We want to build a full-body powered exoskeleton for our lab's lifting and walking trials, worn over clothes, indoors. It should help at the hips and knees and when raising the upper arms. The forearms stay free, but we want to record their movement with no wire to the suit. We'll build about twelve suits a year. We're a small prototype workshop with two people assembling and no money for moulds or press tools. Aim for €15,000 a suit in parts and labour.

The wearer is about 1,800 mm tall. Hip to knee and knee to ankle must each adjust from 400 to 460 mm. Shoes are EU 43 to 44: 305 mm long, 114 across the ball, 94 across the heel. Continuous help should be at least 14 N m at each hip, 8 at each knee and 5 at each shoulder, and each upper-arm support must lift 2.3 kg. People must climb stairs and sit down in it, so give them 95 degrees of hip bend, 105 at the knee, and 80 for raising the arm sideways. Keep the whole suit under 17 kg, and let nothing stand more than 140 mm behind the wearer's back, because they turn round between shelves.

It runs at 22.2 V, like our other equipment, and should last an hour of trials on a charge. The wearer needs a stop within reach of either hand that kills all the assistance, even if one switching element has failed. With the power off they must still be able to move and walk away.

---

**How much help, and where**

The suit assists; it doesn't carry the person. In a deep crouch an 80 kg wearer loads each knee with roughly 80 × 9.81 × 0.4 / 2 = 157 N m, far beyond the 8 N m asked. I therefore drive three axes a side: hip flexion, knee and shoulder abduction. Six more hinges a side follow the body freely, at hip, ankle and shoulder.

The arm sets the shoulder's load. With the cuff at its lowest, 212 mm from the driven axis, 2.3 kg needs 2.3 × 9.81 × 0.212 = 4.8 N m.

**Motors on the back or at the joints**

One compact planetary stage gives six to one. The larger motor, at 1.3 N m continuous, would give 7.8 N m at the hip, and the smaller, at 0.74 N m, 4.4 N m at the shoulder. Both fall short, and both would hang a motor outside the joint. A second gear stage would add drag, and a worm would stop the wearer moving with the power off.

So hips and shoulders get winches on the back. An 18 mm spool pulls a 50 mm drum at the hip and a 32 mm drum at the shoulder, through two sheathed cords each. With 76 % assumed to get through gear and cords:

- hip: 1.3 × 6 × 50/18 × 0.76 = 16 N m
- shoulder: 0.74 × 6 × 32/18 × 0.76 = 6 N m

The hip's driver limits its peak to 26 N m, which is 26 / 0.025 = 1,040 N at the drum in a 1.8 mm HMPE cord that breaks at 4,500 N. Friction makes that up to 1,040 / 0.76 = 1,370 N at the spool, where the cord's bending life is to be tested.

A winch with its motor, driver board and any relay is up to 106 mm long. Two in line would break the 140 mm limit, so the four stand side by side in a square, each pointing straight back.

**A belt at the knee**

A motor on the knee's axis would again give only 4.4 N m. I put it in the thigh, 245 mm above the knee, and add a toothed belt from 18 to 45 teeth. That gives 0.74 × 2.5 × 6 × 0.85 = 9.4 N m, which I rate at 9, with 26 N m at peak. The motor slides 1.5 mm each way to tension the belt.

The lower leg hangs from the gear's output, so a crossed roller bearing takes its tilt. Lugs on the gear's cap stop the knee at 0 and 120 degrees.

**One gear for six drives**

To hold the price, all six drives share sun teeth, planets and ring: module 0.8, with 12, 24 and 60 teeth. At the knee's peak each planet pin carries 26 / 0.0144 / 3 = 600 N, or 300 N a mesh. On a 10 mm face, with a form factor of 0.3, that is 300 / (10 × 0.8 × 0.3) = 125 MPa. Printed teeth would fail. Sun and planets are hobbed, hardened C45, and the ring is 7075 aluminium.

**Flat struts and printed joints**

The leg struts are 22 × 6 mm bars of 6061-T6, laser-cut, with holes every 10 mm. Round tube would adjust without steps but needs a machined clamp at every joint. The thigh bar is weakest at its top, across two 4.5 mm holes: 26,000 N mm / 327 mm³ = 80 MPa. Against a yield of 240 MPa that is a margin of three for a single load; the same bar in PETG would break. Fatigue at the holes' edges must be worked out before release, and the bar's top widened if it governs.

The joint bodies, clamps and covers are another matter. At twelve suits a year a mould never pays, and milling these shapes from block would eat the budget. They are printed in PETG, most of the loaded ones solid, and laid so that bending runs along the layers where possible. Their strength at peak torque and their creep have still to be calculated, first for hip bracket and wedge link. Holes that must fit a bush but lie flat in the print are reamed.

Hip abduction and shoulder blade, which the drives pry sideways, get eyes 36 mm wide with bonded aluminium sleeves.

**Frame and harness**

The back plate is a 3 mm bent aluminium channel, deepest near the pelvis, where the hips' torque arrives. A pelvis hoop, 50 × 5 mm on edge, carries the hip mounts, and a lighter rib hoop carries the guides for the hips' cords. Belt, shoulder straps and a chest strap hold the frame to the wearer, and let out to go over clothes.

**Axes that miss the body's own**

The driven shoulder axis lies beside the wearer's shoulder, not through it. A cuff fixed to the arm plate would drag along the arm as it rises, so it slides 132 mm on a low-profile guide.

The hip's abduction axis also lies outboard of the real joint. Belt and cuffs therefore move in a wide side step. How far is still open; if it chafes, the thigh cuff needs a slide like the arm's.

Under the foot, the aluminium stirrup stops behind the ball. Only the 3 mm rubber tread runs on to the toe plate, so the shoe can bend.

**Power, stop and leads**

A 22.2 V, 5 Ah pack sits low on the back. A relay and a transistor switch stand in series in the motor supply, and each is opened by its own contact of a latching button on the chest. Either one cuts all six drives.

The controller holds the total to 21 A. Four driver leads stay inside the pack. The two for the legs hang in loops behind the hips, which open as the hips bend. The three wrist and hand modules have their own cells and radios.

**Building and servicing it**

Hoops and yoke go on the back plate first. Then each side takes its two winches, built on the bench, its belt and shoulder strap, and its hip. The thigh, built up with its knee gear, motor and bar, is bolted to the hip; shank and foot follow, then the arm. The stop button, battery, main board and covers come next, and the waist and back pads and the wrist modules last.

Cords are retensioned at adjusters outside the cover, with 20 mm of travel. The belt's motor screws are reached with a key through holes in the thigh clamp.

**Check against the brief**

- Continuous torque: to be tested. The calculation gives 16, 9 and 6 N m against 14, 8 and 5, but it rests on assumed cord losses and on motors that stay cool enough with the fans running.
- Arm load of 2.3 kg: to be tested, as it rests on the same cord losses. It needs 4.8 of the calculated 6 N m, which leaves 1.2 N m for the arm plate's own weight.
- Movement: met, with 110 degrees at the hip, 120 at the knee and 90 at the shoulder. The hip's figure holds with the leg straight ahead; for sitting with it turned or spread, the clearance is yet to be worked out.
- Leg lengths: met, at 395 to 475 mm for both. Over roughly the shorter half of that range the shank has no room for its lower clamp and goes without it.
- Shoes: not yet met. Inside, the heel cup is 102 - 8 = 94 mm wide, which leaves a 94 mm heel no play, and from heel to toe the cups take about 304 mm, not 305, so they must be drawn slightly larger. Another size needs newly printed cups.
- Mass under 17 kg: the budget is 13.4 kg. Solid prints and wide hinges may add about 2 kg, so it is to be weighed.
- Depth behind the back: met, at 122 mm including the back pad.
- 22.2 V: met. One hour: to be tested. The pack holds 111 Wh, of which a LiPo should keep a fifth, so the average draw must stay below 89 W.
- Stop: met, with two independent breaks in the motor supply.
- Moving with the power off: ratios of 11 to 17 and no brakes allow it; the drag is to be tested. The price is that a raised arm sinks when the stop is pressed. With its windings open, the shoulder's motor would let the arm drop. A relay on each shoulder's driver board therefore shorts them whenever the power goes, so that the arm comes down slowly; its speed, and the drag this adds to moving the arms unpowered, are to be tested.
- Forearm recording without wires: met.
- €15,000: not costed. The shared gear, flat struts and mould-free prints serve it, but parts and hours must be priced before release.

The other weak spots stay open until the lab has agreed to them. The knees can't hold the suit up in a deep crouch, the wearer keeps the balance, and the 21 A limit means that the six drives can't all peak together. Against a fall, nobody may depend on the help to get up: before a trial, each wearer must crouch, rise and climb stairs with its load in the switched-off suit, or take a lighter load. A helper stays within reach, then and during the trial.

design.py (build123d, millimetres) builds the pieces and their assembly, and ends with product, the parts list, where each made piece names the folder of its shop programs. Part 1 of 5:

FILE: design.py
"""Full-body powered exoskeleton: printed links on aluminium struts, with nine hinges and a sliding arm cuff a side.

Each knee is driven by a belt from the thigh and a planetary gear in its boss. Each hip and
shoulder is driven by a winch on the back, through two cords in sheaths. Pieces are drawn for the
wearer's left side, in the frame of their link: x outward, y backward, z up.
"""

import math
from collections import defaultdict, namedtuple
from contextlib import contextmanager
from functools import cache

from build123d import *


X, Y, Z = Vector(1, 0, 0), Vector(0, 1, 0), Vector(0, 0, 1)
ORIGIN = (0, 0, 0)
CENTRE = (0, 0)
CUT = Mode.SUBTRACT


def polar(radius, angle):
    return radius * math.cos(math.radians(angle)), radius * math.sin(math.radians(angle))


def around(radius, count, first=0):
    return [polar(radius, first + 360 * k / count) for k in range(count)]


def swung(radius, angle):
    """(y, z) at an angle from straight down, counted toward the back."""
    return polar(radius, angle - 90)


# A row of like screws: where their heads bear, the way their shanks point, what they pass through, and what they end in:
# a thread, a thread or insert in which a nylon patch locks the screw ("lock"), a lock nut, an insert or a pilot hole.
Fixing = namedtuple("Fixing", "head d length spots way grip end")
# A free hinge: its axis, the shoulder screw's length, the tongue's width and its range.
Pivot = namedtuple("Pivot", "axis length tongue limits")
# A limb cuff: half the width of its strap's loop, half of its flat back, the length of its straight sides, the shell's thickness at the back,
# the columns of its screws, their length, how far they reach into what carries it, and the free tail of its strap.
Cuff = namedtuple("Cuff", "half flat side root columns screw reach tail")
# Where a cord ends in a drum: the hole that takes its eye, and the diameter and length of the pin across that hole.
Anchor = namedtuple("Anchor", "hole pin length")

# ---------------------------------------------------------------- axes and pose

LIMITS = {
    "hip abduction": (-15, 35), "hip flexion": (-20, 110), "hip rotation": (-5, 30), "knee": (0, 120), "ankle": (-40, 40),
    "shoulder blade": (-20, 20), "shoulder swing": (-30, 100), "shoulder abduction": (0, 90), "shoulder flexion": (-30, 140),
    "arm slide": (60, 192),  # from the shoulder down to the cuff
}
STANCE = 6
POSE = {  # left, right
    "hip abduction": (0, 0), "hip flexion": (0, 0), "hip rotation": (-5, 30), "knee": (STANCE, STANCE), "ankle": (STANCE, STANCE),
    "shoulder blade": (6, 14), "shoulder swing": (57, 76), "shoulder abduction": (28, 50), "shoulder flexion": (-3, 12),
    "arm slide": (158, 123),
}
THIGH, SHANK, ANKLE_HEIGHT = 415, 475, 110
THIGH_AHEAD, SHANK_BACK = 50, 28
TOE_IN, TOE_OUT = 15, 20  # the struts sit on the front-outer side of the leg; the sole turns out from their plane
HIP_Z = ANKLE_HEIGHT + THIGH + polar(SHANK, STANCE)[0] - polar(SHANK_BACK, STANCE)[1]
HIP_OUT, HIP_DROP = 36, 57
HIP = (210, 8, HIP_Z + HIP_DROP)
BLADE = (105, 66, 1515)
BLADE_LINK = 135
ARM_AT = (-6, -48, -20)

# ---------------------------------------------------------------- general sizes

WALL, PLAY = 3, 0.3
PUSH, BOND, NIP = 0.2, 0.2, 0.05  # in a print: the play of what is pushed in and of what is set in epoxy, and the grip on a bearing
PRESS = 0.02  # in metal: a pressed pin's hole is reamed this much under
BAR_WIDTH, BAR_THICK, BAR_HOLE, BAR_PITCH = 22, 6, 5.3, 10
SPACER_D, SPACER, WASHER = 10, 20, 0.5
DRILL_POINT, JIG_POINT = 0.18, 0.3  # of the diameter, at 140 and at 118 degrees
CLEARANCE = {2.2: 2.6, 2.5: 2.9, 3: 3.4, 4: 4.5, 5: 5.5}
HEAD_ROOM = {2.2: 5, 2.5: 5.5, 3: 6.5, 4: 8.5, 5: 10.5}
INSERT_LENGTH = {3: 4, 4: 6}
BEARINGS = {"688": (8, 16, 5, 10.6), "608": (8, 22, 7, 12.5), "6802": (15, 24, 5, 17.9), "6804": (20, 32, 7, 23.8),
            "crossed roller": (25, 41, 8, 32)}  # bore, outside, width, inner ring
SHOULDER_SCREWS = {8: (13, 5.5, 6, 11), 12: (18, 9, 10, 16)}  # ISO 7379: head, its height, thread, its length
BUSHES = {8: (14, 8), 12: (18, 12)}  # flange, length; walls and flanges are 1 thick
PIVOT_D, KNUCKLE, CHEEK_GAP = 8, 15, 1.2
# The hinges that a drive's torque pries, at hip and shoulder blade, have a wide eye with no slot in it, and a bonded sleeve for their bushes
WIDE_SCREW, WIDE_TONGUE, SLEEVE_SEAT = 60, 36, 14
EAR_REACH, EAR_LAND = 25, 8  # an ear on an eye meets a flank in its fork, and ends the range: its radius, and the degrees that its tip spans
SENSOR_D, SENSOR_THICK, SENSOR_LEAD, SENSOR_GAP = 14, 3, 3, 1.6
MAGNET_D, MAGNET_THICK, MAGNET_POCKET = 5, 2, 5.05  # magnetised across its diameter
MAGNET_SEAT = 0.3  # on a steel shaft the magnet stands proud, so that its field reaches the encoder
CORD, SHEATH, LOOM, PHASE_WIRE, THIN_WIRE = 1.8, 5, 5, 1.6, 1  # the cord is heat-set, pre-stretched HMPE braid that breaks at 4.5 kN
SPLICE = 2.4  # each end of a cord is a locked eye splice round an anchor pin, set under 1.5 kN; this thick over the 80 mm of its buried tail
LEAD_DUCT = (5, 9.5)  # passes the plug of a sensor's lead
FANS, FAN_THICK, FAN_HOLE = {40: 32, 30: 24}, 10, 3.3  # frame: distance of its holes
WEBBING, WEBBING_THICK, FOAM = 38, 2, 5
FERRULE_D, FERRULE, FERRULE_FLOOR = 10, 10, 1.5
BUCKLE_GAP, BUCKLE_BAR, RIVET_HOLE = 32, 4, 4.2  # the distance and the diameter of a buckle's two bars
STRAP_FOLD, SEWN_LAP = (BUCKLE_BAR + WEBBING_THICK) / 2, 1.5  # the radius of the fold round a bar; a sewn end laps by this many widths
STRAP_CLAMP, STRAP_CLAMP_HOLES = (WEBBING, 14, 3), (-11, 11)  # a bar that two screws draw down on the webbing

# ---------------------------------------------------------------- motor: z = 0 is its front face

SHAFT, TIGHT = 8, 0.008  # journals are this much larger than their bearings: k5
JOURNAL = SHAFT + TIGHT
CAN_D, CAN_FRONT, CAN_LENGTH, CAN_NOSE, CAN_STEP = 74, 6, 30, 62, 4
STATOR_D, STATOR_BORE, STATOR_Z = 69, 48, (-21, -11)
ROTOR_D, ROTOR_BORE, ROTOR_Z = 47, 38, (-21.5, -9.5)
REAR_BEARING_Z, SHAFT_END, DRIVER_Z = -27.5, -27.8, -32
LONG_STACK, STACK_MIDDLE = 8, sum(STATOR_Z) / 2  # the hips' motors are this much longer
DRIVER_D, DRIVER_HOLES, BOARD = 70, around(31.5, 4), 1.6
END_PLATE_WINDOWS, END_PLATE_WINDOW = around(21.5, 8), 13
END_PLATE_Z, HUB_TOP = (-29, -25), -8.5
CAN_SCREW_Z, CAN_SCREW_ANGLES, CAN_SCREW_HOLE = -27.5, (45, 165, 285), 2.7
CAN_THREAD = (2.05, 5.2, 2.5, 4.2)  # drill, its depth, thread, its depth
POWER_PLUG, SENSOR_PLUG, PLUG_RADIUS = 45, 225, 32
PHASE_PADS, ENCODER_ROOM = [polar(25.5, POWER_PLUG + 90 + turn) for turn in (9, 0, -9)], 58
THERMISTOR_PADS, FAN_PLUG = [polar(25.5, POWER_PLUG - 90 + turn) for turn in (4, -4)], 248
RELAY, RELAY_Y = (29, 12.7, 15.7), -13  # on the shoulders' driver boards, between the encoder and the phase pads
DRIVER_FIX = Fixing("Button", 2.5, 6, [(x, y, DRIVER_Z - BOARD) for x, y in DRIVER_HOLES], Z, BOARD, "lock")

# ---------------------------------------------------------------- planetary gear: z = 0 is the ring's seat

MODULE, SUN_TEETH, PLANET_TEETH, RING_TEETH, SHIFT, BACKLASH = 0.8, 12, 24, 60, 0.3, 0.06
GEAR_RATIO = 1 + RING_TEETH / SUN_TEETH
ORBIT = MODULE * (SUN_TEETH + PLANET_TEETH) / 2
GEAR_D, RING_WIDTH, RING_BORE = 60, 11, 46.4
SUN_WIDTH, PLANET_WIDTH, PLANET_Z, PLANET_BORE, PLANET_PIN = 10.5, 10, 0.5, 8, 5
GEAR_SCREWS, GEAR_SCREW_HOLE, GEAR_DOWELS, GEAR_DOWEL = around(27.5, 4, 45), 3.2, around(27.5, 2), 3
CARRIER_D, CARRIER_TOP, CAP_FLANGE, CAP_HUB, CAP_ROOM = 38, 17, 20.6, 38, 48
OUTPUT_BEARING_Z, CAP_TOP, OUTPUT_Z = 18.5, 25.5, 26.2
# The knee's bearing is clamped by both rings: the outer one between the cap's lip and a flange under it, the inner one between the carrier's
# shoulder and a spacer under the shank plate. Cap and plate stand a gap off their seats, so that their screws bear on the rings.
KNEE_HUB, KNEE_HUB_TOP, KNEE_LIP, KNEE_OUTPUT_Z, KNEE_PILOT_TOP, CLAMP_GAP = 47, 28.5, 37, 29, 38, 0.1
KNEE_SHOULDER, KNEE_CARRIER_TOP, KNEE_FLANGE = 30, KNEE_OUTPUT_Z - CLAMP_GAP, CAP_FLANGE + 4
LUG_FACES, LUG_FILLET = (4, 15), 4.5  # two lugs on the knee's cap stop the shank plate at both ends of its range
FLANGE_TOP, FLANGE_RADIUS, FLANGE_DOWEL = KNEE_OUTPUT_Z + BAR_THICK, 8.5, 4
FLANGE_DOWELS = around(FLANGE_RADIUS, 2, 90)
FLANGE_FIX = Fixing("Button", 4, 12, [(*polar(FLANGE_RADIUS, angle), FLANGE_TOP) for angle in (30, 150, 210, 330)], -Z, BAR_THICK, "lock")
# Both cords share the spool's groove, and are anchored at its two ends: one winds on as the other winds off, so that they never meet.
# Each keeps a turn and a half (its splice), and the hip adds one working turn: 3 x 2.4 + 1.8 = 9 of the 12 mm between the anchors.
SPOOL_D, SPOOL_RIM, SPOOL_GROOVE, SPOOL_ANCHORS, SPOOL_BEARING_Z = 18, 19.6, (28.5, 43.5), (30, 42), 47
SPOOL_ANCHOR = Anchor(6, 3, 14)
WINCH_TOP, WINCH_NOSE, SPOOL_ROOM = 57, 20, 22.4  # the cord is thicker than the gap round the spool, and cannot jump its groove
WINCH_FLANGE, WINCH_WAIST, WINCH_WAIST_Z, WINCH_HALF, WINCH_WINDOW, WINCH_WINDOW_Z = CAP_FLANGE + 4, 48, 28.5, 15, 16, 37
KNEE_GEAR_FIX = Fixing("Cap", 3, 30, [(x, y, KNEE_FLANGE) for x, y in GEAR_SCREWS], -Z, KNEE_FLANGE, "lock")
WINCH_GEAR_FIX = Fixing("Cap", 3, 30, [(x, y, WINCH_FLANGE) for x, y in GEAR_SCREWS], -Z, WINCH_FLANGE, "lock")
CORD_EXITS = [(SPOOL_D / 2, 34.5), (-SPOOL_D / 2, 37)]
# An adjuster's barrel is screwed home in the winch. Its hollow screw, whose head stands outside the cover, runs 20 mm out of the barrel.
ADJUSTER_THREAD, ADJUSTER_IN, ADJUSTER_BARREL, ADJUSTER_OUT, ADJUSTER_HEAD = 6, 9, 26, 30, 10
ADJUSTER_HOLE = (5, 18, ADJUSTER_THREAD, ADJUSTER_IN + 2)  # drill, its depth, thread, its depth

# ---------------------------------------------------------------- back frame

BACK_Y, BACK_THICK, BACK_HALF, BACK_RADIUS, BACK_Z = 133, 3, 105, 3, (1020, 1497)  # a channel, open to the back
PACK_Y = BACK_Y + BACK_THICK
PELVIS_Z, PELVIS_HALF, PELVIS_WIDTH, PELVIS_THICK, PELVIS_END = 1045, 186, 50, 5, -45
RIB_Z, RIB_HALF, RIB_WIDTH, RIB_THICK, RIB_END = 1175, 196, 30, 3, -2
HOOP_RADIUS, BELT_RADIUS, BELT_LAP, BELT_CLAMP_Y = 80, 80, 24, -35
WINCHES = {"hip flexion": (42, 1324), "shoulder abduction": (42, 1408)}
PACK_HALF, COVER_WALL, WINCH_COVER_Z, WINCH_COVER_DEPTH = 86, 1.6, (1267, 1453), WINCH_TOP + 52
PACK_FOOT, PACK_FAN, PACK_FAN_AT, PACK_SHIELD, BOARD_SPACER_D = 5, 40, (42, 78), 0.5, 6
BATTERY_COVER_Z, BATTERY_COVER_DEPTH = (1080, 1266), 59 + COVER_WALL
BATTERY, BATTERY_Z = (150, 50, 44), 1112
MAIN_BOARD, MAIN_BOARD_Z, MAIN_BOARD_LIFT = (140, 76), 1196, 15
MAIN_BOARD_HOLES = [(x, y) for x in (-66, 0, 66) for y in (-34, 34)]
WINCH_PLUGS, LEG_PLUG_Z, BATTERY_PLUG = {"hip flexion": 10, "shoulder abduction": 23}, 12, (-48, -24)  # on the main board
PANEL_PLUGS, STOP_PLUG_Z = {"Power switch": (20, -32), "Charge socket": (-60, -8)}, -8
PLUG_PEG = 4.58  # Micro-Fit 3.0: from the mouth to the peg
# In the battery cover's left side: height, thread (for the standard 12 and 8 mm panel holes), depth to the terminals
PANEL, PANEL_Y = {"Power switch": (1184, 12, 18), "Charge socket": (1156, 8, 13)}, 42
YOKE_THICK = 5
YOKE_Y = BACK_Y - YOKE_THICK
SADDLE, SADDLE_RADIUS, SADDLE_X = (50, 1422), 81, (56, 142)
HARNESS_X, HARNESS_FOOT, HARNESS_LEAN = 78, 1356, 20
HARNESS_CLAMP_Z, HARNESS_BUCKLE_Z = HARNESS_FOOT + 14, 1110
BELT_TAIL, HARNESS_TAIL_END, CHEST_TAIL, FOOT_TAIL, WRIST_TAIL = 100, 90, 50, 70, 40  # the free ends, by which straps are pulled tight or let out
CHEST_STRAP, CHEST_STRAP_AT, STOP_POD_AT = 25, 110, 180  # how far down the harness's slanted run they lie
WINCH_FIX = Fixing("Button", 4, 10, [(x, y, WINCH_TOP + BACK_THICK) for x in (-10.8, 10.8) for y in (-10.8, 10.8)], -Z, BACK_THICK, "lock")
PELVIS_FIX = Fixing("Button", 5, 16, [(x, BACK_Y - PELVIS_THICK, PELVIS_Z + z) for x in (-88, 88) for z in (-14, 14)], Y, PELVIS_THICK + BACK_THICK, "nut")
RIB_FIX = Fixing("Button", 4, 12, [(x, BACK_Y - RIB_THICK, RIB_Z) for x in (-77, 77)], Y, RIB_THICK + BACK_THICK, "nut")
YOKE_FIX = Fixing("Button", 5, 16, [(x, YOKE_Y, z) for x in (-88, 88) for z in (1465, 1488)], Y, YOKE_THICK + BACK_THICK, "nut")
WINCH_COVER_FIX = Fixing("Button", 4, 8, [(x, PACK_Y + PACK_FOOT, z) for x in (-92, 92) for z in (1350, 1386)], -Y, PACK_FOOT, "thread")
BATTERY_COVER_FIX = Fixing("Button", 4, 8, [(x, PACK_Y + PACK_FOOT, z) for x in (-92, 92) for z in (1102, 1244)], -Y, PACK_FOOT, "thread")
TRAY_FIX = Fixing("Button", 4, 8, [(x, PACK_Y + PACK_FOOT, BATTERY_Z + 32) for x in (-35, 35)], -Y, PACK_FOOT, "lock")
MAIN_BOARD_GRIP = MAIN_BOARD_LIFT + BOARD + WASHER
MAIN_BOARD_FIX = Fixing("Cap", 3, 20, [(x, PACK_Y + MAIN_BOARD_GRIP, MAIN_BOARD_Z + z) for x, z in MAIN_BOARD_HOLES], -Y, MAIN_BOARD_GRIP, "lock")

# ---------------------------------------------------------------- flank and hip

FLANK = (RIB_HALF, 0, RIB_Z)
FLANK_TOP, FLANK_BARRELS = 35, [(35, 29, 26, -95), (35, 70, 30, -35)]  # x, y, diameter, lower end
FLANK_SHEATHS = (-3, 3)  # side by side in the short barrel, whose end is far enough from the hip for them to follow it
FLANK_FIX = Fixing("Button", 4, 10, [(-RIB_THICK, y, z) for y, z in ((12, 8), (26, -8))], X, RIB_THICK, "insert")
HIP_PIVOT, HIP_FLANK = Pivot(-Y, WIDE_SCREW, WIDE_TONGUE, LIMITS["hip abduction"]), 115  # the angle of the flank in the mount's roof
HIP_PIVOT_AT = (0, 31, 0)  # behind the place that the hip block takes when the hip is fully bent
MOUNT_BACK = PELVIS_HALF - HIP[0]
MOUNT_FIX = Fixing("Button", 4, 12, [(MOUNT_BACK - PELVIS_THICK, y, PELVIS_Z - HIP[2] + z) for y in (4, 36) for z in (-15, 15)], X, PELVIS_THICK, "lock")
HIP_DRUM_D, HIP_PULLEY_D, HIP_DRUM_X, HIP_GROOVES = 54, 50, (-22, 12), (-13.5, -18.5)
HIP_FLAT, HIP_DRUM_WINDOWS, HIP_DRUM_WINDOW = 22, [swung(15, a) for a in (105, 255)], 14
HIP_ANCHOR, HIP_ANCHOR_RADIUS, HIP_ANCHOR_FLOOR = Anchor(8, 4, 16), 18.5, 13.5  # both cords' eyes lie round one pin, in a pocket at the top of the drum
HIP_FORK, HIP_BRIDGE, HIP_CHEEK, HIP_CAP_FACE = (-23, 13), (28, 38), -33, 33
HIP_CORD_LEANS, HIP_CORD_STOP, HIP_CORD_WAY = (45, 35), 27, 6
HIP_CAP_DOWEL = swung(33, 180)
HIP_STOP, HIP_STOP_LENGTH = (20, 52.5), 50  # radius and angle of a pin through the drum, whose ends run in slots of bracket and cap
HIP_CAP_FIX = Fixing("Cap", 4, 50, [(HIP_CHEEK + 4, *swung(33, a)) for a in (120, 155)], X, 42, "insert")
SWIVEL_D, SWIVEL_LENGTH, SWIVEL_SOCKET = 12, 60, 10  # the screw's shoulder stands in a socket, which takes the hip's torque off its thread
SWIVEL_SLEEVE = 18  # it carries both bushes, and spreads the hip's torque into the print
HARD_PIN, SWIVEL_PIN_LENGTH, SWIVEL_PIN_RADIUS, SWIVEL_PIN_DEPTH = 5, 24, 12, 10
HIP_BLOCK_Z, HIP_BLOCK_HALF = (-75, -30), 14
HIP_BLOCK_FIX = Fixing("Cap", 4, 20, [(7, -THIGH_AHEAD + y, -43) for y in (-5.5, 5.5)], -X, 14, "nut")
THIGH_BAR_TOP = -33

# ---------------------------------------------------------------- thigh and knee: the origin is on the knee's axis, in the middle of the thigh plate

FACE = BAR_THICK / 2
KNEE_AT = (SPACER + BAR_THICK, -THIGH_AHEAD, -THIGH)
MOTOR_Z, BELT_PITCH, BELT_WIDTH, BELT_X, MOTOR_TEETH, KNEE_TEETH = 245, 3, 15, -20, 18, 45
PULLEY_X, BELT_TRAVEL = (-21, -4), 1.5
SET_SCREW, SET_SCREW_LENGTH, PULLEY_HUB = 3, 4, (16, 6.5)
SET_SCREW_Z = {MOTOR_TEETH: -PULLEY_HUB[1] / 2, KNEE_TEETH: (PULLEY_X[1] - PULLEY_X[0]) / 2}  # in the small pulley's hub, and deep under the large one's teeth
MOTOR_FIX = Fixing("Cap", 3, 12, [(-FACE - WASHER, y, MOTOR_Z + z) for y, z in GEAR_SCREWS], X, BAR_THICK + WASHER, "lock")
THIGH_BOLT_FIX = Fixing("Cap", 5, 35, [(-FACE - SPACER - BAR_THICK, 0, z) for z in (200, 300)], X, SPACER + BAR_THICK, "lock")
THIGH_BAR_HOLES = [z for z in range(140, 321, BAR_PITCH)]
THIGH_BAR_TOP_HOLES = [(y + THIGH_AHEAD, z + THIGH) for _, y, z in HIP_BLOCK_FIX.spots]
SHIELD = [(28, 148, 3), (31, 208, 5), (50, 225, 9), (51, 278, 9), (37, 288, 9)]
SHIELD_TOP, SHELL_WALL = SHIELD[-1][1], 2.4
SHIELD_X, LID_X, CLAMP_X, CLAMP_TOP = 38, 48, -34, 316
LID_HOLES = (243, 213)
LID_FIX = Fixing("Cap", 3, 50, [(-6, y, 270) for y in (-42, 42)], X, 44, "insert")
LID_FRONT_FIX = Fixing("Cap", 3, 45, [(43, 0, 180)], -X, 40, "thread")
THIGH_LOOM_IN, RELIEF_D, KNEE_LEAD = (SHIELD_X, 28), 8, (12, -12)
THIGH_FAN, THIGH_FAN_AT, THIGH_VENTS = 30, (21, 8), range(232, 263, 6)  # air comes in from below, and leaves at the back
THIGH_CUFF, THIGH_CUFF_Z = Cuff(88, 24, 26, 10, (-16.5, 16.5), 16, 6, 120), 168  # low enough to clear the harness when the hip is fully bent
KNEE_D, KNEE_X, KNEE_SEAM = 68, (-30, 48), 28.4
KNEE_ARM, KNEE_RIB = (25, 105), (17, 92)  # half width, top
KNEE_FIX = Fixing("Cap", 4, 30, [(-20, 0, z) for z in (50, 80)], X, 23, "insert")
GUARD_FIX = Fixing("Button", 3, 25, [(-21, 0, (KNEE_ARM[1] + SHIELD[0][1]) / 2)], X, 18, "lock")

# ---------------------------------------------------------------- shank and ankle

SHANK_PLATE_X = FACE + KNEE_OUTPUT_Z + FACE
SHANK_BAR_X = SHANK_PLATE_X - SPACER - BAR_THICK
SHANK_HEAD, SHANK_CRANK, SHANK_PLATE_END = 14, -85, -231
SHANK_LEAN = math.degrees(math.atan2(SHANK_BACK, -SHANK_CRANK))
KNEE_MIDDLE = SHANK_LEAN + sum(LIMITS["knee"]) / 2  # where the shank plate points at the middle of its range
KNEE_LINK_FACE, KNEE_BLOCK_FACE = SHANK_PLATE_X + 16, SHANK_PLATE_X + 27
KNEE_LINK_FIX = Fixing("Cap", 4, 25, [(SHANK_PLATE_X + FACE + 19, *swung(r, SHANK_LEAN)) for r in (54, 68)], -X, 19, "lock")
SHANK_BOLT_FIX = Fixing("Cap", 5, 35, [(SHANK_BAR_X - FACE, SHANK_BACK, z) for z in (-150, -220)], X, SPACER + BAR_THICK, "lock")
SHANK_BAR_HOLES = [z for z in range(-330, -139, BAR_PITCH)]
SHANK_CLAMP_X, SHANK_CUFF, SHANK_CUFF_Z = (SHANK_BAR_X - 17, SHANK_PLATE_X + 11), Cuff(69, 20, 23, 10, (-12, 12), 16, 6, 100), -185
LOWER_CLAMP_FIX = Fixing("Cap", 5, 20, [(SHANK_BAR_X + 7, SHANK_BACK, z) for z in (-290, -330)], -X, 13, "nut")
ANKLE_AT = (SHANK_BAR_X, SHANK_BACK, -SHANK)
# The stops lie beyond what the wearer's ankle needs on a stair or in a squat.
ANKLE_PIVOT, ANKLE_FLANKS = Pivot(-X, 30, 15, LIMITS["ankle"]), (55, 125)
ANKLE_FIX = Fixing("Cap", 5, 25, [(-10.2, 0, z) for z in (45, 75)], X, 17, "nut")
SHANK_BAR_END_HOLES = [z - SHANK for _, _, z in ANKLE_FIX.spots]
ANKLE_BAR_END, ANKLE_HALF, BUFFER_THICK = 33, 15, 10

# ---------------------------------------------------------------- foot: the origin is on the floor, under the ankle's pivot

# The cups take a sole of EU size 43 to 44: 305 long, 94 across the heel and 114 across the ball. For another shoe they are printed to its outline.
FOOT_X, HEEL_Y, TOE_Y, HEEL_HALF = -73, 83, -231, 51
TREAD, SOLE, INSOLE, ARCH_PAD = 3, 3, 5, 6
SOLE_TOP = TREAD + SOLE
SOLE_OUTLINE = [(FOOT_X + HEEL_HALF, HEEL_Y, 44), (FOOT_X - HEEL_HALF, HEEL_Y, 44), (FOOT_X - HEEL_HALF, -60, 60), (-133, -135, 90), (-118, TOE_Y, 48),
                (-27, TOE_Y + 4, 50), (-7, -135, 90), (FOOT_X + HEEL_HALF, -70, 60)]
STIRRUP_END, TOE_PLATE_END, HEEL_PLATE_END = -90, -112, 6  # between stirrup and toe plate only the tread goes on, and bends with the shoe
TOE_BEND = (0, 35)
UPRIGHT_X, UPRIGHT_HALF, UPRIGHT_TOP, UPRIGHT_CORNER, STIRRUP_RADIUS, ANKLE_BLOCK = -16, 24, 58, 8, 4, 6
STIRRUP_FIX = Fixing("Button", 5, 25, [(UPRIGHT_X, y, 38) for y in (-13, 13)], X, 17, "nut")
HEEL_FIX = Fixing("Button", 3, 6, [(FOOT_X, y, SOLE_TOP + 3) for y in (20, 56)], -Z, 3, "lock")
FOOT_STRAPS = {"Toe strap": (-138, -70, 65, TREAD, 64), "Instep strap": (-50, FOOT_X, HEEL_HALF + 3, SOLE_TOP, 104)}  # y, x, half width, floor, height
INSTEP_RIVETS = [(FOOT_STRAPS["Instep strap"][1] + side * 30, FOOT_STRAPS["Instep strap"][0]) for side in (-1, 1)]

# ---------------------------------------------------------------- shoulder and arm

BLADE_PIVOT, BLADE_PIVOT_Z, BLADE_HALF = Pivot(Z, WIDE_SCREW, WIDE_TONGUE, LIMITS["shoulder blade"]), 43, 12
BRACKET_FOOT, BRACKET_TOP, BRACKET_HALF = YOKE_Y - BLADE[1], BLADE_PIVOT_Z + BLADE_PIVOT.length / 2, KNUCKLE + 1
BRACKET_KEY = (-4, 4, -11, 33, 2)  # it stands in a slot of the yoke, and takes the arm's torque off the bolts
BRACKET_FIX = Fixing("Button", 5, 25, [(x, BRACKET_FOOT + YOKE_THICK, z) for x in (-10.5, 10.5) for z in (-3, 25)], -Y, YOKE_THICK + 12, "nut")
SWING_LENGTH, SWING_NUT_Z, SWING_NECK = 50, 21, 42
SWING_LUG, SWING_LUG_RADIUS, SWING_LUG_HEIGHT = (-5, 75), 9.5, 8  # between these angles a lug on the knuckle stops the swing; it runs round the collar of the lower bush
SHOULDER_SECTION = [(18, -48, 4), (36, -10, 4), (10, 29, 6), (-10, 29, 6), (-30, -12, 6), (-18, -48, 4)]
SHOULDER_SEAM, SHOULDER_END = 26, 88
# A spigot on the knuckle centres the housing and takes the cords' pull across the seam; a dowel takes their torque
SHOULDER_SPIGOT, SHOULDER_DOWEL, SHOULDER_DOWEL_AT = 4, (5, 16), (0, -40)
SHOULDER_PULLEY_D, SHOULDER_GROOVES, SHOULDER_SHAFT = 32, (34.5, 39.5), (15, -22)
SHOULDER_ANCHOR, SHOULDER_ANCHOR_Y = Anchor(8, 4, 24), sum(SHOULDER_GROOVES) / 2  # both cords' eyes lie round one pin
SHOULDER_CORD_LEAN, SHOULDER_CORD_STOP = 7, 37
SHOULDER_BEARINGS, WEDGE_PINS, WEDGE_PIN = (11, 66), (-12, -18), 4
SHOULDER_STOP_Y, SHOULDER_STOP_LENGTH, STOP_SHAFT = 47, 36, 17  # a pin across the drum's shaft meets two lugs in the housing
SHOULDER_FIX = Fixing("Cap", 4, 12, [(x, SHOULDER_SEAM - 6, z) for x, z in ((25, -3), (-23, -9), (0, -28))], Y, 6, "insert")
HANGING_FIX = Fixing("Button", 4, 20, [(0, SHOULDER_END + 14, z) for z in (4, -38)], -Y, 14, "insert")
STAY_D, STAY_Y, STAY_TOP, STAY_Z, STAY_END, STAY_RADIUS = 5, 44, -24, -129, 112, 13
STAY_X, STAY_EYE, STAY_GRIP = -24, 5.5, 10  # the crosspiece sits in two eyes on the wearer's side, so that the arm plate swings back past it
SHOULDER_LEAD_Y = 56
WEDGE_SECTIONS = {-7: [(8, 17), (20, -11), (20, -13), (14, -31), (-31, -31), (-31, -7), (-19, 17)],
                  -65: [(11, -14), (23, -22), (23, -24), (14, -30), (-31, -30), (-31, -15), (-30.5, -14)]}  # y: corners
WEDGE_FILLET, WEDGE_TOP = 8, 16  # the fillet at the root of its inner cheek, and the height at which its sharp top edge is broken
# The shoulder's torque pries the arm's hinge: its eye is wider than the link below it, on the side of the wearer
ARM_PIVOT, ARM_STOP, ARM_LINK_THICK = Pivot(-X, 40, 25, LIMITS["shoulder flexion"]), (5, 14), 15  # the stop pin's diameter and radius
ARM_EYE_X = (ARM_LINK_THICK - ARM_PIVOT.tongue) / 2
ARM_PIVOT_AT = (ARM_AT[0] + ARM_EYE_X, *ARM_AT[1:])
ARM_KNUCKLE, ARM_LINK_HALF, ARM_LINK_END, ARM_BASE_X, ARM_FACE = 16, 19, -138, -12.5, 22.5
ARM_HOLES, ARM_HOLE = [(y, -68 - 12 * k) for y in (-8, 8) for k in range(6)], 4
ARM_OUTLINE = [(-23, -34, 2), (-23, -64, 8), (-29, -76, 8), (-29, -104, 8), (-23, -124, 8), (-28, -200, 8), (-14, -221, 8), (14, -221, 8),
               (29, -208, 8), (34, -150, 3), (54, -143, 5), (59, -98, 8), (46, -80, 8), (23, -69, 3), (23, -34, 2)]
# The driven axis lies beside the wearer's shoulder, so the cuff slides on a low-profile guide as the arm rises
RAIL, RAIL_FLOOR, RAIL_X, CARRIAGE, GUIDE_HEIGHT = (27, 8.5), 1.5, ARM_BASE_X + 3, (14, 40), 9.5
CARRIAGE_Z = (-LIMITS["arm slide"][1] - CARRIAGE[1] / 2, -LIMITS["arm slide"][0] + CARRIAGE[1] / 2)
RAIL_Z = (CARRIAGE_Z[0] + 1, CARRIAGE_Z[1] - 1)
ARM_FIX = Fixing("Button", 4, 25, [(RAIL_X - RAIL_FLOOR, 0, sum(RAIL_Z) / 2 + z) for z in (60, 0, -60)], X, 18.5, "lock")
ARM_CUFF, ARM_LOAD_Z = Cuff(57, 20, 48, 7, (0,), 12, 4.5, 90), -174
# The raised arm lies in a padded trough, opposite the plate. The buckle sits at the front, between shell and trough, behind both liners' faces
TROUGH_WIDTH, TROUGH_WALL = 70, 1.6
CUFF_HEIGHT, CUFF_ROWS = 46, (-10, 10)

# ---------------------------------------------------------------- wrist module: z = 0 is its underside, and the forearm runs along x

WRIST, WRIST_SEAM, WRIST_WALL, WRIST_FLOOR = (42, 54, 20), 15, 1.6, 5
WRIST_BAND, WRIST_HALF, WRIST_DEPTH = 25, 38, 54
WRIST_BOARD, WRIST_BOARD_Z = (37, 49), 11.4
WRIST_FIX = Fixing("Tapping", 2.2, 13, [(x, y, WRIST_BOARD_Z + 6) for x, y in ((14.5, 20), (-14.5, -20))], -Z, 6, "pilot")
WRIST_CELL, WRIST_PADS = (25, 30, 5), ((-1.8, 1.8), 19)
WRIST_MODULES = [((128, -166, 1292), (0.35, -0.72, 0.6), (0.85, 0.5, 0)), ((8, -174, 1210), (0.3, -0.95, 0), (1, 0.3, 0)),
                 ((218, -118, 1328), (-0.35, -0.65, 0.68), (-0.4, 0.8, 0.55))]  # place, face, forearm


# ================================================================ sketches and features

PLANES = {"x": Location(Plane.YZ), "y": Location(Plane.XZ), "z": Location()}


def frame(origin, way, across=None):
    """A place whose z points along way."""
    way = Vector(way).normalized()
    across = Vector(across) if across is not None else X if abs(way.X) < 0.9 else Y
    return Location(Plane(origin, across - way * across.dot(way), way))


def outline(corners):
    """A face from corners (u, v) or (u, v, radius)."""
    with BuildSketch() as sketch:
        Polygon(*[c[:2] for c in corners], align=None)
        for u, v, radius in (c for c in corners if len(c) > 2 and c[2]):
            fillet(sketch.vertices().sort_by_distance((u, v, 0))[0], radius)
    return sketch.face()


def rect(u0, u1, v0, v1, radius=0):
    return outline([(u0, v0, radius), (u1, v0, radius), (u1, v1, radius), (u0, v1, radius)])


def disc(d, at=CENTRE):
    return Face(Wire.make_circle(d / 2, Plane((*at, 0))))


def hexagon(across, at=CENTRE):
    return outline([(at[0] + u, at[1] + v) for u, v in around(across / math.sqrt(3), 6)])


def teardrop(d):
    """A hole that lies in a print, with a roof toward +v that needs no support."""
    side, top = polar(d / 2, 45)[0], d / 2 + 0.2
    roof = both_sides([(side, side), (2 * side - top, top)])
    return Face(Wire([Edge.make_three_point_arc(roof[-1], (0, -d / 2), roof[0]), *(Edge.make_line(*ends) for ends in zip(roof, roof[1:]))]))


def both_sides(half):
    """The corners of an outline that is the same to both sides of u = 0."""
    return half + [(-c[0], *c[1:]) for c in reversed(half)]


def hull(*circles):
    """The face that a taut string round circles (u, v, radius) encloses; they are given anticlockwise."""
    runs = []
    for (u0, v0, r0), (u1, v1, r1) in zip(circles, circles[1:] + circles[:1]):
        angle = math.degrees(math.atan2(v1 - v0, u1 - u0) - math.acos((r0 - r1) / math.hypot(u1 - u0, v1 - v0)))
        runs.append((Vector(u0, v0) + polar(r0, angle), Vector(u1, v1) + polar(r1, angle), angle))
    edges = []
    for (u, v, radius), before, after in zip(circles, runs[-1:] + runs[:-1], runs):
        middle = before[2] + (after[2] - before[2]) % 360 / 2
        edges += [Edge.make_three_point_arc(before[1], Vector(u, v) + polar(radius, middle), after[0]), Edge.make_line(*after[:2])]
    return Face(Wire(edges))


def sector(inner, outer, first, last):
    middle = (first + last) / 2
    arcs = [Edge.make_three_point_arc(*(polar(r, a) for a in (first, middle, last))) for r in (inner, outer)]
    return Face(Wire([*arcs, *(Edge.make_line(polar(inner, a), polar(outer, a)) for a in (first, last))]))


def stop_slot(pin, radius, first, last):
    """An arc slot whose ends meet a pin at the angles first and last."""
    short = math.degrees(PLAY / radius)
    with BuildSketch() as sketch:
        SlotArc(Edge.make_three_point_arc(*(polar(radius, a) for a in (first + short, (first + last) / 2, last - short))), pin + 2 * PLAY)
    return sketch.face()


def grown(face, by):
    return Face(face.outer_wire().offset_2d(by))


def pad(axis, face, start, end, mode=Mode.ADD, bevel=(0, 0)):
    """Extrudes a sketch along x (drawn in y, z), y (in x, z), z (in x, y) or a frame's z. bevel: chamfers at start and end."""
    place = PLANES[axis] if isinstance(axis, str) else axis
    if isinstance(axis, str) and axis == "y":
        start, end, bevel = -end, -start, bevel[::-1]
    solids = []
    for one in face if isinstance(face, list) else [face]:
        solid = extrude(Pos(0, 0, start) * one, end - start, dir=Z, mode=Mode.PRIVATE).solid()
        for size, side in zip(bevel, (0, -1)):
            if size:
                solid = solid.chamfer(size, None, solid.faces().sort_by(Axis.Z)[side].outer_wire().edges())
        solids.append(place * solid)
    add(solids, mode=mode)


def cut(axis, face, start, end):
    pad(axis, face, start, end, CUT)


def boss(axis, spots, d, start, end, bevel=(0, 0)):
    pad(axis, [disc(d, spot) for spot in (spots if isinstance(spots, list) else [spots])], start, end, bevel=bevel)


def bore(axis, spots, d, start, end):
    cut(axis, [disc(d, spot) for spot in (spots if isinstance(spots, list) else [spots])], start, end)


def turned(profile, place=Location(), mode=Mode.ADD):
    """Revolves a profile of (diameter, z) about z."""
    section = Plane.XZ * outline([(d / 2, z) for d, z in profile])
    add(place * revolve(section, Axis.Z, mode=Mode.PRIVATE), mode=mode)


def seat(place, d, depth, lead=0.5):
    """A bore from the place's z = 0 down, with a lead-in."""
    turned([(0, 0), (d + 2 * lead, 0), (d, -lead), (d, -depth), (0, -depth)], place, CUT)


def drilled(place, d, depth, thread=0, thread_depth=0, point=DRILL_POINT):
    """A blind hole from the place's z = 0 down, which ends in the drill's point."""
    mouth = [(thread, 0), (thread, -thread_depth), (d, -thread_depth)] if thread else [(d, 0)]
    turned([(0, 0), *mouth, (d, -depth), (0, -depth - point * d)], place, CUT)


def screw_holes(fix, head_room=0, nut_room=0):
    """Clearance holes for a fixing, with counterbores for its heads and hexagon pockets for its nuts."""
    for spot in fix.spots:
        place = frame(spot, fix.way)
        bore(place, CENTRE, CLEARANCE[fix.d], 0, fix.length + 1)
        if head_room:
            bore(place, CENTRE, HEAD_ROOM[fix.d], -head_room, 0)
        if nut_room:
            cut(place, hexagon(NUTS[fix.d][0] + PLAY), fix.grip, fix.grip + nut_room)


def insert_holes(fix):
    for spot in fix.spots:
        bore(frame(spot, fix.way), CENTRE, fix.d + 1, fix.grip, max(fix.grip + INSERT_LENGTH[fix.d], fix.length) + 1)


def fork_bore(pivot, at=ORIGIN, reach=20):
    """The holes in a fork for the pivot's screw and nut."""
    place, half = frame(at, pivot.axis), pivot.length / 2
    bore(place, CENTRE, PIVOT_D + PUSH, -half, half)
    for start, end in ((half, half + reach), (-half - reach, -half)):
        bore(place, CENTRE, SHOULDER_SCREWS[PIVOT_D][0] + 1.5, start, end)


def tongue_bore(pivot, d, at=ORIGIN, within=Location()):
    """The seat in a tongue for the pivot's bushes, or for their sleeve."""
    bore(within * frame(at, pivot.axis), CENTRE, d, -pivot.tongue / 2, pivot.tongue / 2)


def ear(angle, way):
    """A stop on an eye. Its face lies on the radius at that angle, and its back falls away anticlockwise (way 1) or clockwise (-1)."""
    foot = EAR_LAND + math.degrees(math.acos((KNUCKLE - 1) / EAR_REACH))
    return outline([CENTRE, polar(EAR_REACH, angle), polar(EAR_REACH, angle + way * EAR_LAND), polar(KNUCKLE - 1, angle + way * foot)][::way])


def bearing_seat(place, bearing, deeper=0):
    """In a print a bearing is a light press fit, and stays on its shaft when the print is drawn off."""
    _, outside, width, _ = BEARINGS[bearing]
    seat(place, outside - NIP, width + deeper)


def sensor_seat(place, bearing, gap, notch):
    """A bearing's seat from the place's z = 0 down, and the angle sensor's pocket behind it, with a notch toward +x for its lead."""
    _, outside, width, _ = BEARINGS[bearing]
    bearing_seat(place, bearing)
    cut(place, [disc(SENSOR_D), rect(0, outside / 2 - 1.5, -notch / 2, notch / 2)], -width - gap - SENSOR_THICK, -width)


def duct(at):
    return Pos(*at) * rect(-LEAD_DUCT[1] / 2, LEAD_DUCT[1] / 2, -LEAD_DUCT[0] / 2, LEAD_DUCT[0] / 2, 1)


def fan_fix(size, wall):
    """In the frame of a fan that stands on z = 0, on a wall."""
    half = FANS[size] / 2
    return Fixing("Button", 3, 20, [(x, y, -wall) for x in (-half, half) for y in (-half, half)], Z, wall + FAN_THICK, "nut")


def fan_grille(place, size, wall):
    """Slots too narrow for a finger in the wall under a fan, and the holes for its screws."""
    radius, count = size / 2 - 1, size // 6
    middles = [6 * k - 3 * (count - 1) for k in range(count)]
    halves = [round(math.sqrt(radius ** 2 - u ** 2)) - 1 for u in middles]
    cut(place, [rect(u - 2, u + 2, -half, half, 1.5) for u, half in zip(middles, halves)], -wall, 0)
    bore(place, [spot[:2] for spot in fan_fix(size, wall).spots], CLEARANCE[3], -wall, 0)


def side_nuts(fix):
    """The places of a fixing's nuts, if they come from the sides: x points the way out."""
    return [frame(spot, fix.way, (spot[0], 0, 0)) * Pos(0, 0, fix.grip) for spot in fix.spots]


def nut_slot(place, d):
    """Takes a lock nut that stands on the place's z = 0, and comes from its -y."""
    half = NUTS[d][0] / 2 + PLAY / 2
    cut(place, outline([(half, -20), (half, 0.6 * half), (0, 1.2 * half), (-half, 0.6 * half), (-half, -20)]), 0, NUTS[d][2] + PLAY)


def mirrored(piece):
    with BuildPart() as part:
        add(piece)
        mirror(about=Plane.YZ, mode=Mode.REPLACE)
    return part.part


def band(path, thickness, width, place):
    """A strip along z that starts at the place, toward its +x. path: lengths, and bends (radius of the middle, angle to the left)."""
    at, heading, sides = Vector(0, 0), 0, ([], [])
    for step in path:
        if isinstance(step, tuple):
            radius, angle = math.copysign(step[0], step[1]), step[1]
            centre = at + polar(radius, heading + 90)
            for edges, out in zip(sides, (thickness / 2, -thickness / 2)):
                edges.append(Edge.make_three_point_arc(*(centre + polar(radius + out, heading - 90 + angle * k / 2) for k in range(3))))
            at, heading = centre + polar(radius, heading - 90 + angle), heading + angle
        else:
            for edges, out in zip(sides, (thickness / 2, -thickness / 2)):
                start = at + polar(out, heading - 90)
                edges.append(Edge.make_line(start, start + polar(step, heading)))
            at += polar(step, heading)
    ends = [Edge.make_line(sides[0][k] @ -k, sides[1][k] @ -k) for k in (0, -1)]
    pad(place, Face(Wire(sides[0] + sides[1] + ends)), -width / 2, width / 2)


def along_band(path, distance, z=0):
    """The place on a strip's middle at a distance from its start; its z points to the left of the strip."""
    at, heading = Vector(0, 0, z), 0
    for step in path:
        if isinstance(step, tuple):
            share = min(1, distance / (step[0] * math.radians(abs(step[1]))))
            radius, angle = math.copysign(step[0], step[1]), step[1] * share
            at, heading = at + polar(radius, heading + 90) + polar(radius, heading - 90 + angle), heading + angle
            distance -= step[0] * math.radians(abs(angle))
        else:
            at, distance = at + polar(min(step, distance), heading), distance - min(step, distance)
    return frame(at, polar(1, heading + 90), polar(1, heading))


def path_length(path):
    return sum(step[0] * math.radians(abs(step[1])) if isinstance(step, tuple) else step for step in path)


# A strip of webbing, foam or sheet; its holes are (distance from its start, z, diameter).
Strip = namedtuple("Strip", "path thickness width holes start", defaults=[Location()])


def strip(spec):
    with BuildPart() as part:
        band(spec.path, spec.thickness, spec.width, spec.start)
        for distance, z, d in spec.holes:
            bore(spec.start * along_band(spec.path, distance, z), CENTRE, d, -spec.thickness, spec.thickness)
    return part.part


def backward(path):
    return [(step[0], -step[1]) if isinstance(step, tuple) else step for step in reversed(path)]


def laid_back(path, length, side):
    """The way of an end that is folded round a buckle's bar, and lies back along the first of a strap's path, to its left (1) or right (-1)."""
    way = []
    for step in path:
        if isinstance(step, tuple):
            step = (step[0] - side * math.copysign(2 * STRAP_FOLD, step[1]), step[1])
        share = min(1, length / path_length([step]))
        way.append((step[0], step[1] * share) if isinstance(step, tuple) else step * share)
        length -= path_length(way[-1:])
        if share < 1:
            return way
    return way[:-1] + [way[-1] + length]


def threaded(spec, first=0, last=0, outside=-1):
    """A strap with its ends through their buckles. first, last: how much lies back on its outside, as the lap of a sewn end or the tail of a set one."""
    fold = (STRAP_FOLD, 180 * outside)
    before = backward(laid_back(spec.path, first, outside)) + [fold] if first else []
    after = [fold] + laid_back(backward(spec.path), last, -outside) if last else []
    lead = path_length(before)
    return Strip(before + spec.path + after, spec.thickness, spec.width, [(lead + at, z, d) for at, z, d in spec.holes], (along_band(before, lead) * Rot(90, 0, 0)).inverse())


def loop(path, width, tail, holes=()):
    """A strap from one bar of its buckle round to the other: sewn at its start, and set by its tail."""
    return threaded(Strip(path, WEBBING_THICK, width, holes), SEWN_LAP * width, tail)


# ================================================================ bought parts

CAP_HEADS = {3: (5.5, 2.5), 4: (7, 3), 5: (8.5, 4)}  # head, key
BUTTON_HEADS = {2.5: (4.7, 1.4, 1.5), 3: (5.7, 1.65, 2), 4: (7.6, 2.2, 2.5), 5: (9.5, 2.75, 3)}  # head, its height, key
NUTS = {3: (5.5, 2.4, 4), 4: (7, 3.2, 5), 5: (8, 4.7, 6.2), 6: (10, 5.2, 7)}  # across flats, hexagon's height, whole height


def make_cap_screw(d, length):
    head, key = CAP_HEADS[d]
    with BuildPart() as part:
        turned([(0, -length), (d, -length), (d, 0), (head, 0), (head, d), (0, d)])
        cut("z", hexagon(key), d / 2, d)
    return part.part


def make_button_screw(d, length):
    head, height, key = BUTTON_HEADS[d]
    with BuildPart() as part:
        turned([(0, -length), (d, -length), (d, 0), (head, 0), (head, 0.2 * height), (0.55 * head, height), (0, height)])
        cut("z", hexagon(key), 0.3 * height, height)
    return part.part


def make_set_screw():
    with BuildPart() as part:
        boss("z", CENTRE, SET_SCREW, -SET_SCREW_LENGTH, 0, bevel=(0.5, 0))
        cut("z", hexagon(1.5), -2, 0)
    return part.part


def make_tapping_screw(d, length):
    with BuildPart() as part:
        turned([(0, -length), (0.4, -length), (d, 1.8 - length), (d, 0), (4.2, 0), (4.2, 1), (2.8, 1.8), (0, 1.8)])
    return part.part


def make_shoulder_screw(d, length):
    head, height, thread, run = SHOULDER_SCREWS[d]
    with BuildPart() as part:
        turned([(0, -length - run), (thread, -length - run), (thread, -length), (d - 0.02, -length), (d - 0.02, 0), (head, 0), (head, height), (0, height)])
        cut("z", hexagon(d / 2), height / 2, height)
    return part.part


def make_lock_nut(d):
    across, hexagon_height, height = NUTS[d]
    with BuildPart() as part:
        pad("z", hexagon(across), 0, hexagon_height)
        boss("z", CENTRE, 0.9 * across, hexagon_height, height)
        bore("z", CENTRE, d, 0, height)
    return part.part


def make_tube(inside, outside, start, end):
    """Washers, spacers, plain bushes, inserts and sleeves."""
    with BuildPart() as part:
        turned([(inside, start), (outside, start), (outside, end), (inside, end)])
    return part.part


def make_dowel(d, length):
    with BuildPart() as part:
        boss("z", CENTRE, d, 0, length, bevel=(0.3, 0.3))
    return part.part

def make_spring_pin(d, length):
    with BuildPart() as part:
        boss("z", CENTRE, d, 0, length, bevel=(0.3, 0.3))
        bore("z", CENTRE, 0.6 * d, 0, length)
    return part.part


def make_rivet(grip):
    with BuildPart() as part:
        turned([(0, 2.4), (4.4, 1.7), (7, 0), (4, 0), (4, -grip), (7, -grip), (4.4, -grip - 1.7), (0, -grip - 2.4)])
    return part.part


def make_flanged_bush(d):
    flange, length = BUSHES[d]
    with BuildPart() as part:
        turned([(d + 0.05, 1), (flange, 1), (flange, 0), (d + 2.06, 0), (d + 2.06, 1.5 - length), (d + 1.4, 1 - length), (d + 0.05, 1 - length)])
    return part.part


def make_inner_ring(bearing):
    inside, _, width, ring = BEARINGS[bearing]
    return make_tube(inside, ring, 0, width)


def make_outer_ring(bearing):
    _, outside, width, ring = BEARINGS[bearing]
    return make_tube(ring + 0.1, outside, 0, width)


def make_bumper():
    with BuildPart() as part:
        boss("z", CENTRE, 10, -3, 0, bevel=(1, 0))
    return part.part


def make_magnet():
    with BuildPart() as part:
        boss("z", CENTRE, MAGNET_D, 0, MAGNET_THICK, bevel=(0.2, 0.2))
    return part.part


def make_angle_sensor():
    with BuildPart() as part:
        boss("z", CENTRE, SENSOR_D - 0.1, 0, SENSOR_THICK)
    return part.part


def make_motor_stator(longer=0):
    low, high = STATOR_Z[0] - longer, STATOR_Z[1]
    with BuildPart() as part:
        turned([(STATOR_BORE, low), (STATOR_D - 0.04, low), (STATOR_D - 0.04, high), (STATOR_BORE, high)])
        for angle in range(0, 360, 30):  # twelve coils
            pad(Rot(0, 0, angle), rect(STATOR_BORE / 2 + 0.5, 31.5, -5.5, 5.5, 1.5), low - 3, high + 3)
    return part.part


def make_motor_rotor(longer=0):
    low, high = ROTOR_Z[0] - longer, ROTOR_Z[1]
    with BuildPart() as part:
        turned([(ROTOR_BORE + 0.04, low), (ROTOR_D - 4, low), (ROTOR_D - 4, high), (ROTOR_BORE + 0.04, high)])
        pad("z", [sector(ROTOR_D / 2 - 2.5, ROTOR_D / 2, 360 / 14 * k, 360 / 14 * k + 23) for k in range(14)], low, high)  # magnets
    return part.part


def make_shorting_relay():
    length, width, height = RELAY
    with BuildPart() as part:
        pad("z", rect(-length / 2, length / 2, -width / 2, width / 2), 0, height)
    return part.part


def pulley_d(teeth):
    """Over the teeth of a GT3 pulley."""
    return teeth * BELT_PITCH / math.pi - 0.76


def make_pulley(teeth, flanged):
    length = PULLEY_X[1] - PULLEY_X[0]
    with BuildPart() as part:
        boss("z", CENTRE, pulley_d(teeth), 0, length)
        cut("z", [Rot(0, 0, 360 / teeth * k) * rect(pulley_d(teeth) / 2 - 1.1, pulley_d(teeth), -0.8, 0.8) for k in range(teeth)], 0, length)
        for start in (0, length - 0.8) if flanged else ():
            boss("z", CENTRE, pulley_d(teeth) + 4, start, start + 0.8)
        if flanged:
            boss("z", CENTRE, PULLEY_HUB[0], -PULLEY_HUB[1], 0)
        else:
            turned([(10.4, length), (10.4, length + 1.5), (0, length + 1.5), (0, -0.5), (10.4, -0.5), (10.4, 0)])
        bore("z", CENTRE, SHAFT + 0.03, -PULLEY_HUB[1], length + 2)
        bore("x", (0, SET_SCREW_Z[teeth]), SET_SCREW, 0, pulley_d(teeth))
    return part.part


def make_knee_belt():
    with BuildPart() as part:
        for back, mode in ((1.3, Mode.ADD), (0, CUT)):
            pad("x", hull((0, 0, pulley_d(KNEE_TEETH) / 2 + back), (0, MOTOR_Z, pulley_d(MOTOR_TEETH) / 2 + back)), -BELT_WIDTH / 2, BELT_WIDTH / 2, mode)
    return part.part


def make_cord_adjuster():
    """Barrel, lock nut and hollow screw, with all of its travel still to come."""
    with BuildPart() as part:
        turned([(3, -ADJUSTER_IN), (ADJUSTER_THREAD, -ADJUSTER_IN), (ADJUSTER_THREAD, ADJUSTER_OUT), (8, ADJUSTER_OUT), (8, ADJUSTER_OUT + ADJUSTER_HEAD),
                (SHEATH + 0.4, ADJUSTER_OUT + ADJUSTER_HEAD), (SHEATH + 0.4, ADJUSTER_OUT + 3), (3, ADJUSTER_OUT + 3)])
        pad("z", hexagon(8), 0, ADJUSTER_BARREL)
        pad("z", Rot(0, 0, 30) * hexagon(8), ADJUSTER_BARREL, ADJUSTER_BARREL + 3)
        bore("z", CENTRE, 3, 0, ADJUSTER_OUT)
    return part.part


GROMMETS = {10: 6, 15: 11.5}  # the hole that it fits: its bore


def make_grommet(hole):
    inside = GROMMETS[hole]
    with BuildPart() as part:
        turned([(inside, -6), (hole, -6), (hole + 0.4, -5), (hole + 0.4, 0), (hole + 4, 0), (hole + 3, 5), (inside + 3, 8), (inside, 8)])
    return part.part


def make_fan(size):
    with BuildPart() as part:
        pad("z", rect(-size / 2, size / 2, -size / 2, size / 2, 3), 0, FAN_THICK)
        bore("z", CENTRE, size - 2, 0, FAN_THICK)
        boss("z", CENTRE, size / 2, 1, FAN_THICK)
        pad("z", [Rot(0, 0, 45 + 90 * k) * rect(0, size / 2, -1, 1) for k in range(4)], FAN_THICK - 1.5, FAN_THICK)
        pad("z", [sector(size / 4 - 1, size / 2 - 1.6, 360 / 7 * k, 360 / 7 * k + 25) for k in range(7)], 3.5, 5.5)
        bore("z", [spot[:2] for spot in fan_fix(size, 0).spots], FAN_HOLE, 0, FAN_THICK)
    return part.part


def make_guide_rail():
    """A low-profile guide of size 27, with holes at 60. It lies on x = 0, and is open toward -x."""
    half, height = RAIL[0] / 2, RAIL[1]
    with BuildPart() as part:
        pad("z", rect(-height, 0, -half, half), *RAIL_Z)
        cut("z", [rect(RAIL_FLOOR - height, -RAIL_FLOOR, RAIL_FLOOR - half, half - RAIL_FLOOR), rect(-height, -RAIL_FLOOR, -CARRIAGE[0] / 2 - 0.5, CARRIAGE[0] / 2 + 0.5)], *RAIL_Z)
        bore("x", on_plate(ARM_FIX.spots), CLEARANCE[ARM_FIX.d], -RAIL_FLOOR, 0)
    return part.part


CARRIAGE_THREAD = 5.4


def make_guide_carriage():
    """The origin is the middle of the face that the cuff is screwed to."""
    half, (width, length), floor = RAIL[0] / 2 - RAIL_FLOOR - 0.1, CARRIAGE, GUIDE_HEIGHT - RAIL_FLOOR - 0.1
    with BuildPart() as part:
        pad("z", [rect(GUIDE_HEIGHT - RAIL[1] + RAIL_FLOOR + 0.1, floor, -half, half), rect(0, floor, -width / 2, width / 2)], -length / 2, length / 2)
        cut("z", rect(CARRIAGE_THREAD, floor, -4.3, 4.3), -length / 2, length / 2)  # clears the heads of the rail's screws
        bore("x", [(0, z) for z in CUFF_ROWS], 4, 0, floor)
    return part.part


def make_strain_relief():
    inside, under = LOOM + 0.05, -SHELL_WALL
    with BuildPart() as part:
        turned([(inside, under - 2), (11, under - 2), (11, under), (RELIEF_D, under), (RELIEF_D, 0), (11, 0), (11, 2), (8.5, 2), (6.5, 14), (inside, 14)])
    return part.part


def make_sheath_ferrule():
    with BuildPart() as part:
        turned([(3, 0), (FERRULE_D, 0), (FERRULE_D, FERRULE), (SHEATH + 0.4, FERRULE), (SHEATH + 0.4, FERRULE_FLOOR), (3, FERRULE_FLOOR)])
    return part.part


def make_buckle(width):
    """The straps lie on y = 0, with the wearer toward +y, and fold outward round its two bars."""
    window = BUCKLE_GAP / 2 - BUCKLE_BAR / 2 - WEBBING_THICK - PLAY
    with BuildPart() as part:
        pad("y", rect(-20, 20, -width / 2 - 3, width / 2 + 3, 2), -6, 2, bevel=(0.8, 0.8))
        for side in (-1, 1):
            cut("y", rect(*sorted((side * window, side * 21)), -width / 2, width / 2), -6, 2)
            cut("y", rect(-7, 4, *sorted((side * (width / 2 - 3), side * (width / 2 - 1)))), -6, 2)
            boss("z", (side * BUCKLE_GAP / 2, -STRAP_FOLD), BUCKLE_BAR, -width / 2, width / 2)
    return part.part


def make_battery():
    with BuildPart() as part:
        pad("x", rect(0, BATTERY[1], -BATTERY[2] / 2, BATTERY[2] / 2, 3), -BATTERY[0] / 2, BATTERY[0] / 2)
    return part.part


STOP_THREAD, STOP_DEPTH = 16, 26  # for the standard 16 mm panel hole


def make_stop_button():
    with BuildPart() as part:
        turned([(0, -STOP_DEPTH), (15, -STOP_DEPTH), (15, -10), (STOP_THREAD, -10), (STOP_THREAD, 0), (22, 0), (22, 6), (14, 6), (14, 11), (30, 11), (30, 16), (22, 20), (0, 21)])
    return part.part


def make_power_switch():
    with BuildPart() as part:
        turned([(0, -18), (11, -18), (11, -9), (12, -9), (12, 0), (14, 0), (14, 1.5), (9, 1.5), (9, 3), (0, 3)])
    return part.part


def make_charge_socket():
    with BuildPart() as part:
        turned([(0, -13), (6.5, -13), (6.5, -8), (8, -8), (8, 0), (10, 0), (10, 2), (5.6, 2), (5.6, -7.5), (2.1, -7.5), (2.1, 0), (0, 0)])
    return part.part


def make_panel_nut(d, across, height):
    with BuildPart() as part:
        pad("z", hexagon(across), 0, height)
        bore("z", CENTRE, d, 0, height)
    return part.part


def make_cable_clip():
    with BuildPart() as part:
        pad("x", outline(both_sides([(8, 0), (8, 1.5), (4.5, 1.5), (4.5, LEG_LOOM_Y + 4.5, 3)])), -6, 6)
        bore("x", (0, LEG_LOOM_Y), LOOM + 0.2, -6, 6)
    return part.part


def make_wrist_cell():
    with BuildPart() as part:
        pad("y", rect(-WRIST_CELL[0] / 2, WRIST_CELL[0] / 2, 0, WRIST_CELL[2], 1.5), -WRIST_CELL[1] / 2, WRIST_CELL[1] / 2)
    return part.part


# ================================================================ motor and planetary gear

SUN_D = MODULE * (SUN_TEETH + 2 + 2 * SHIFT)
PLANET_D = MODULE * (PLANET_TEETH + 2 - 2 * SHIFT)
RING_ROOT = MODULE * (RING_TEETH + 2.5 - 2 * SHIFT)

CAN_PROFILE = [(13, 0), (CAN_NOSE - 0.6, 0), (CAN_NOSE, -0.3), (CAN_NOSE, -CAN_STEP), (CAN_D - 2, -CAN_STEP), (CAN_D, -CAN_STEP - 1), (CAN_D, -CAN_LENGTH),
               (STATOR_D + 1, -CAN_LENGTH), (STATOR_D, 0.5 - CAN_LENGTH), (STATOR_D, STATOR_Z[1]),
               (66, STATOR_Z[1]), (66, -CAN_FRONT), (16.8, -CAN_FRONT), (16, 0.4 - CAN_FRONT), (16, -1), (13, -1)]
END_PLATE_PROFILE = [(13, END_PLATE_Z[0]), (13, REAR_BEARING_Z), (16, REAR_BEARING_Z), (16, -22.9), (16.8, -22.5), (22, -22.5), (22, END_PLATE_Z[1]),
                     (STATOR_D - 1.04, END_PLATE_Z[1]), (STATOR_D - 0.04, END_PLATE_Z[1] - 0.5), (STATOR_D - 0.04, -CAN_LENGTH), (CAN_D, -CAN_LENGTH),
                     (CAN_D, DRIVER_Z + 0.3), (CAN_D - 0.6, DRIVER_Z), (ENCODER_ROOM, DRIVER_Z), (ENCODER_ROOM, END_PLATE_Z[0])]
HUB_BORE = SHAFT - PRESS
HUB_PROFILE = [(HUB_BORE, -6.4), (HUB_BORE + 0.6, -CAN_FRONT), (10.4, -CAN_FRONT), (10.4, HUB_TOP), (41, HUB_TOP), (41, ROTOR_Z[1]), (ROTOR_BORE, ROTOR_Z[1]),
               (ROTOR_BORE, ROTOR_Z[0] + 0.5), (ROTOR_BORE - 1, ROTOR_Z[0]), (10.4, ROTOR_Z[0]), (10.4, -22.3), (HUB_BORE, -22.3)]
HUB_WINDOWS, HUB_WINDOW = around(12, 5), 9
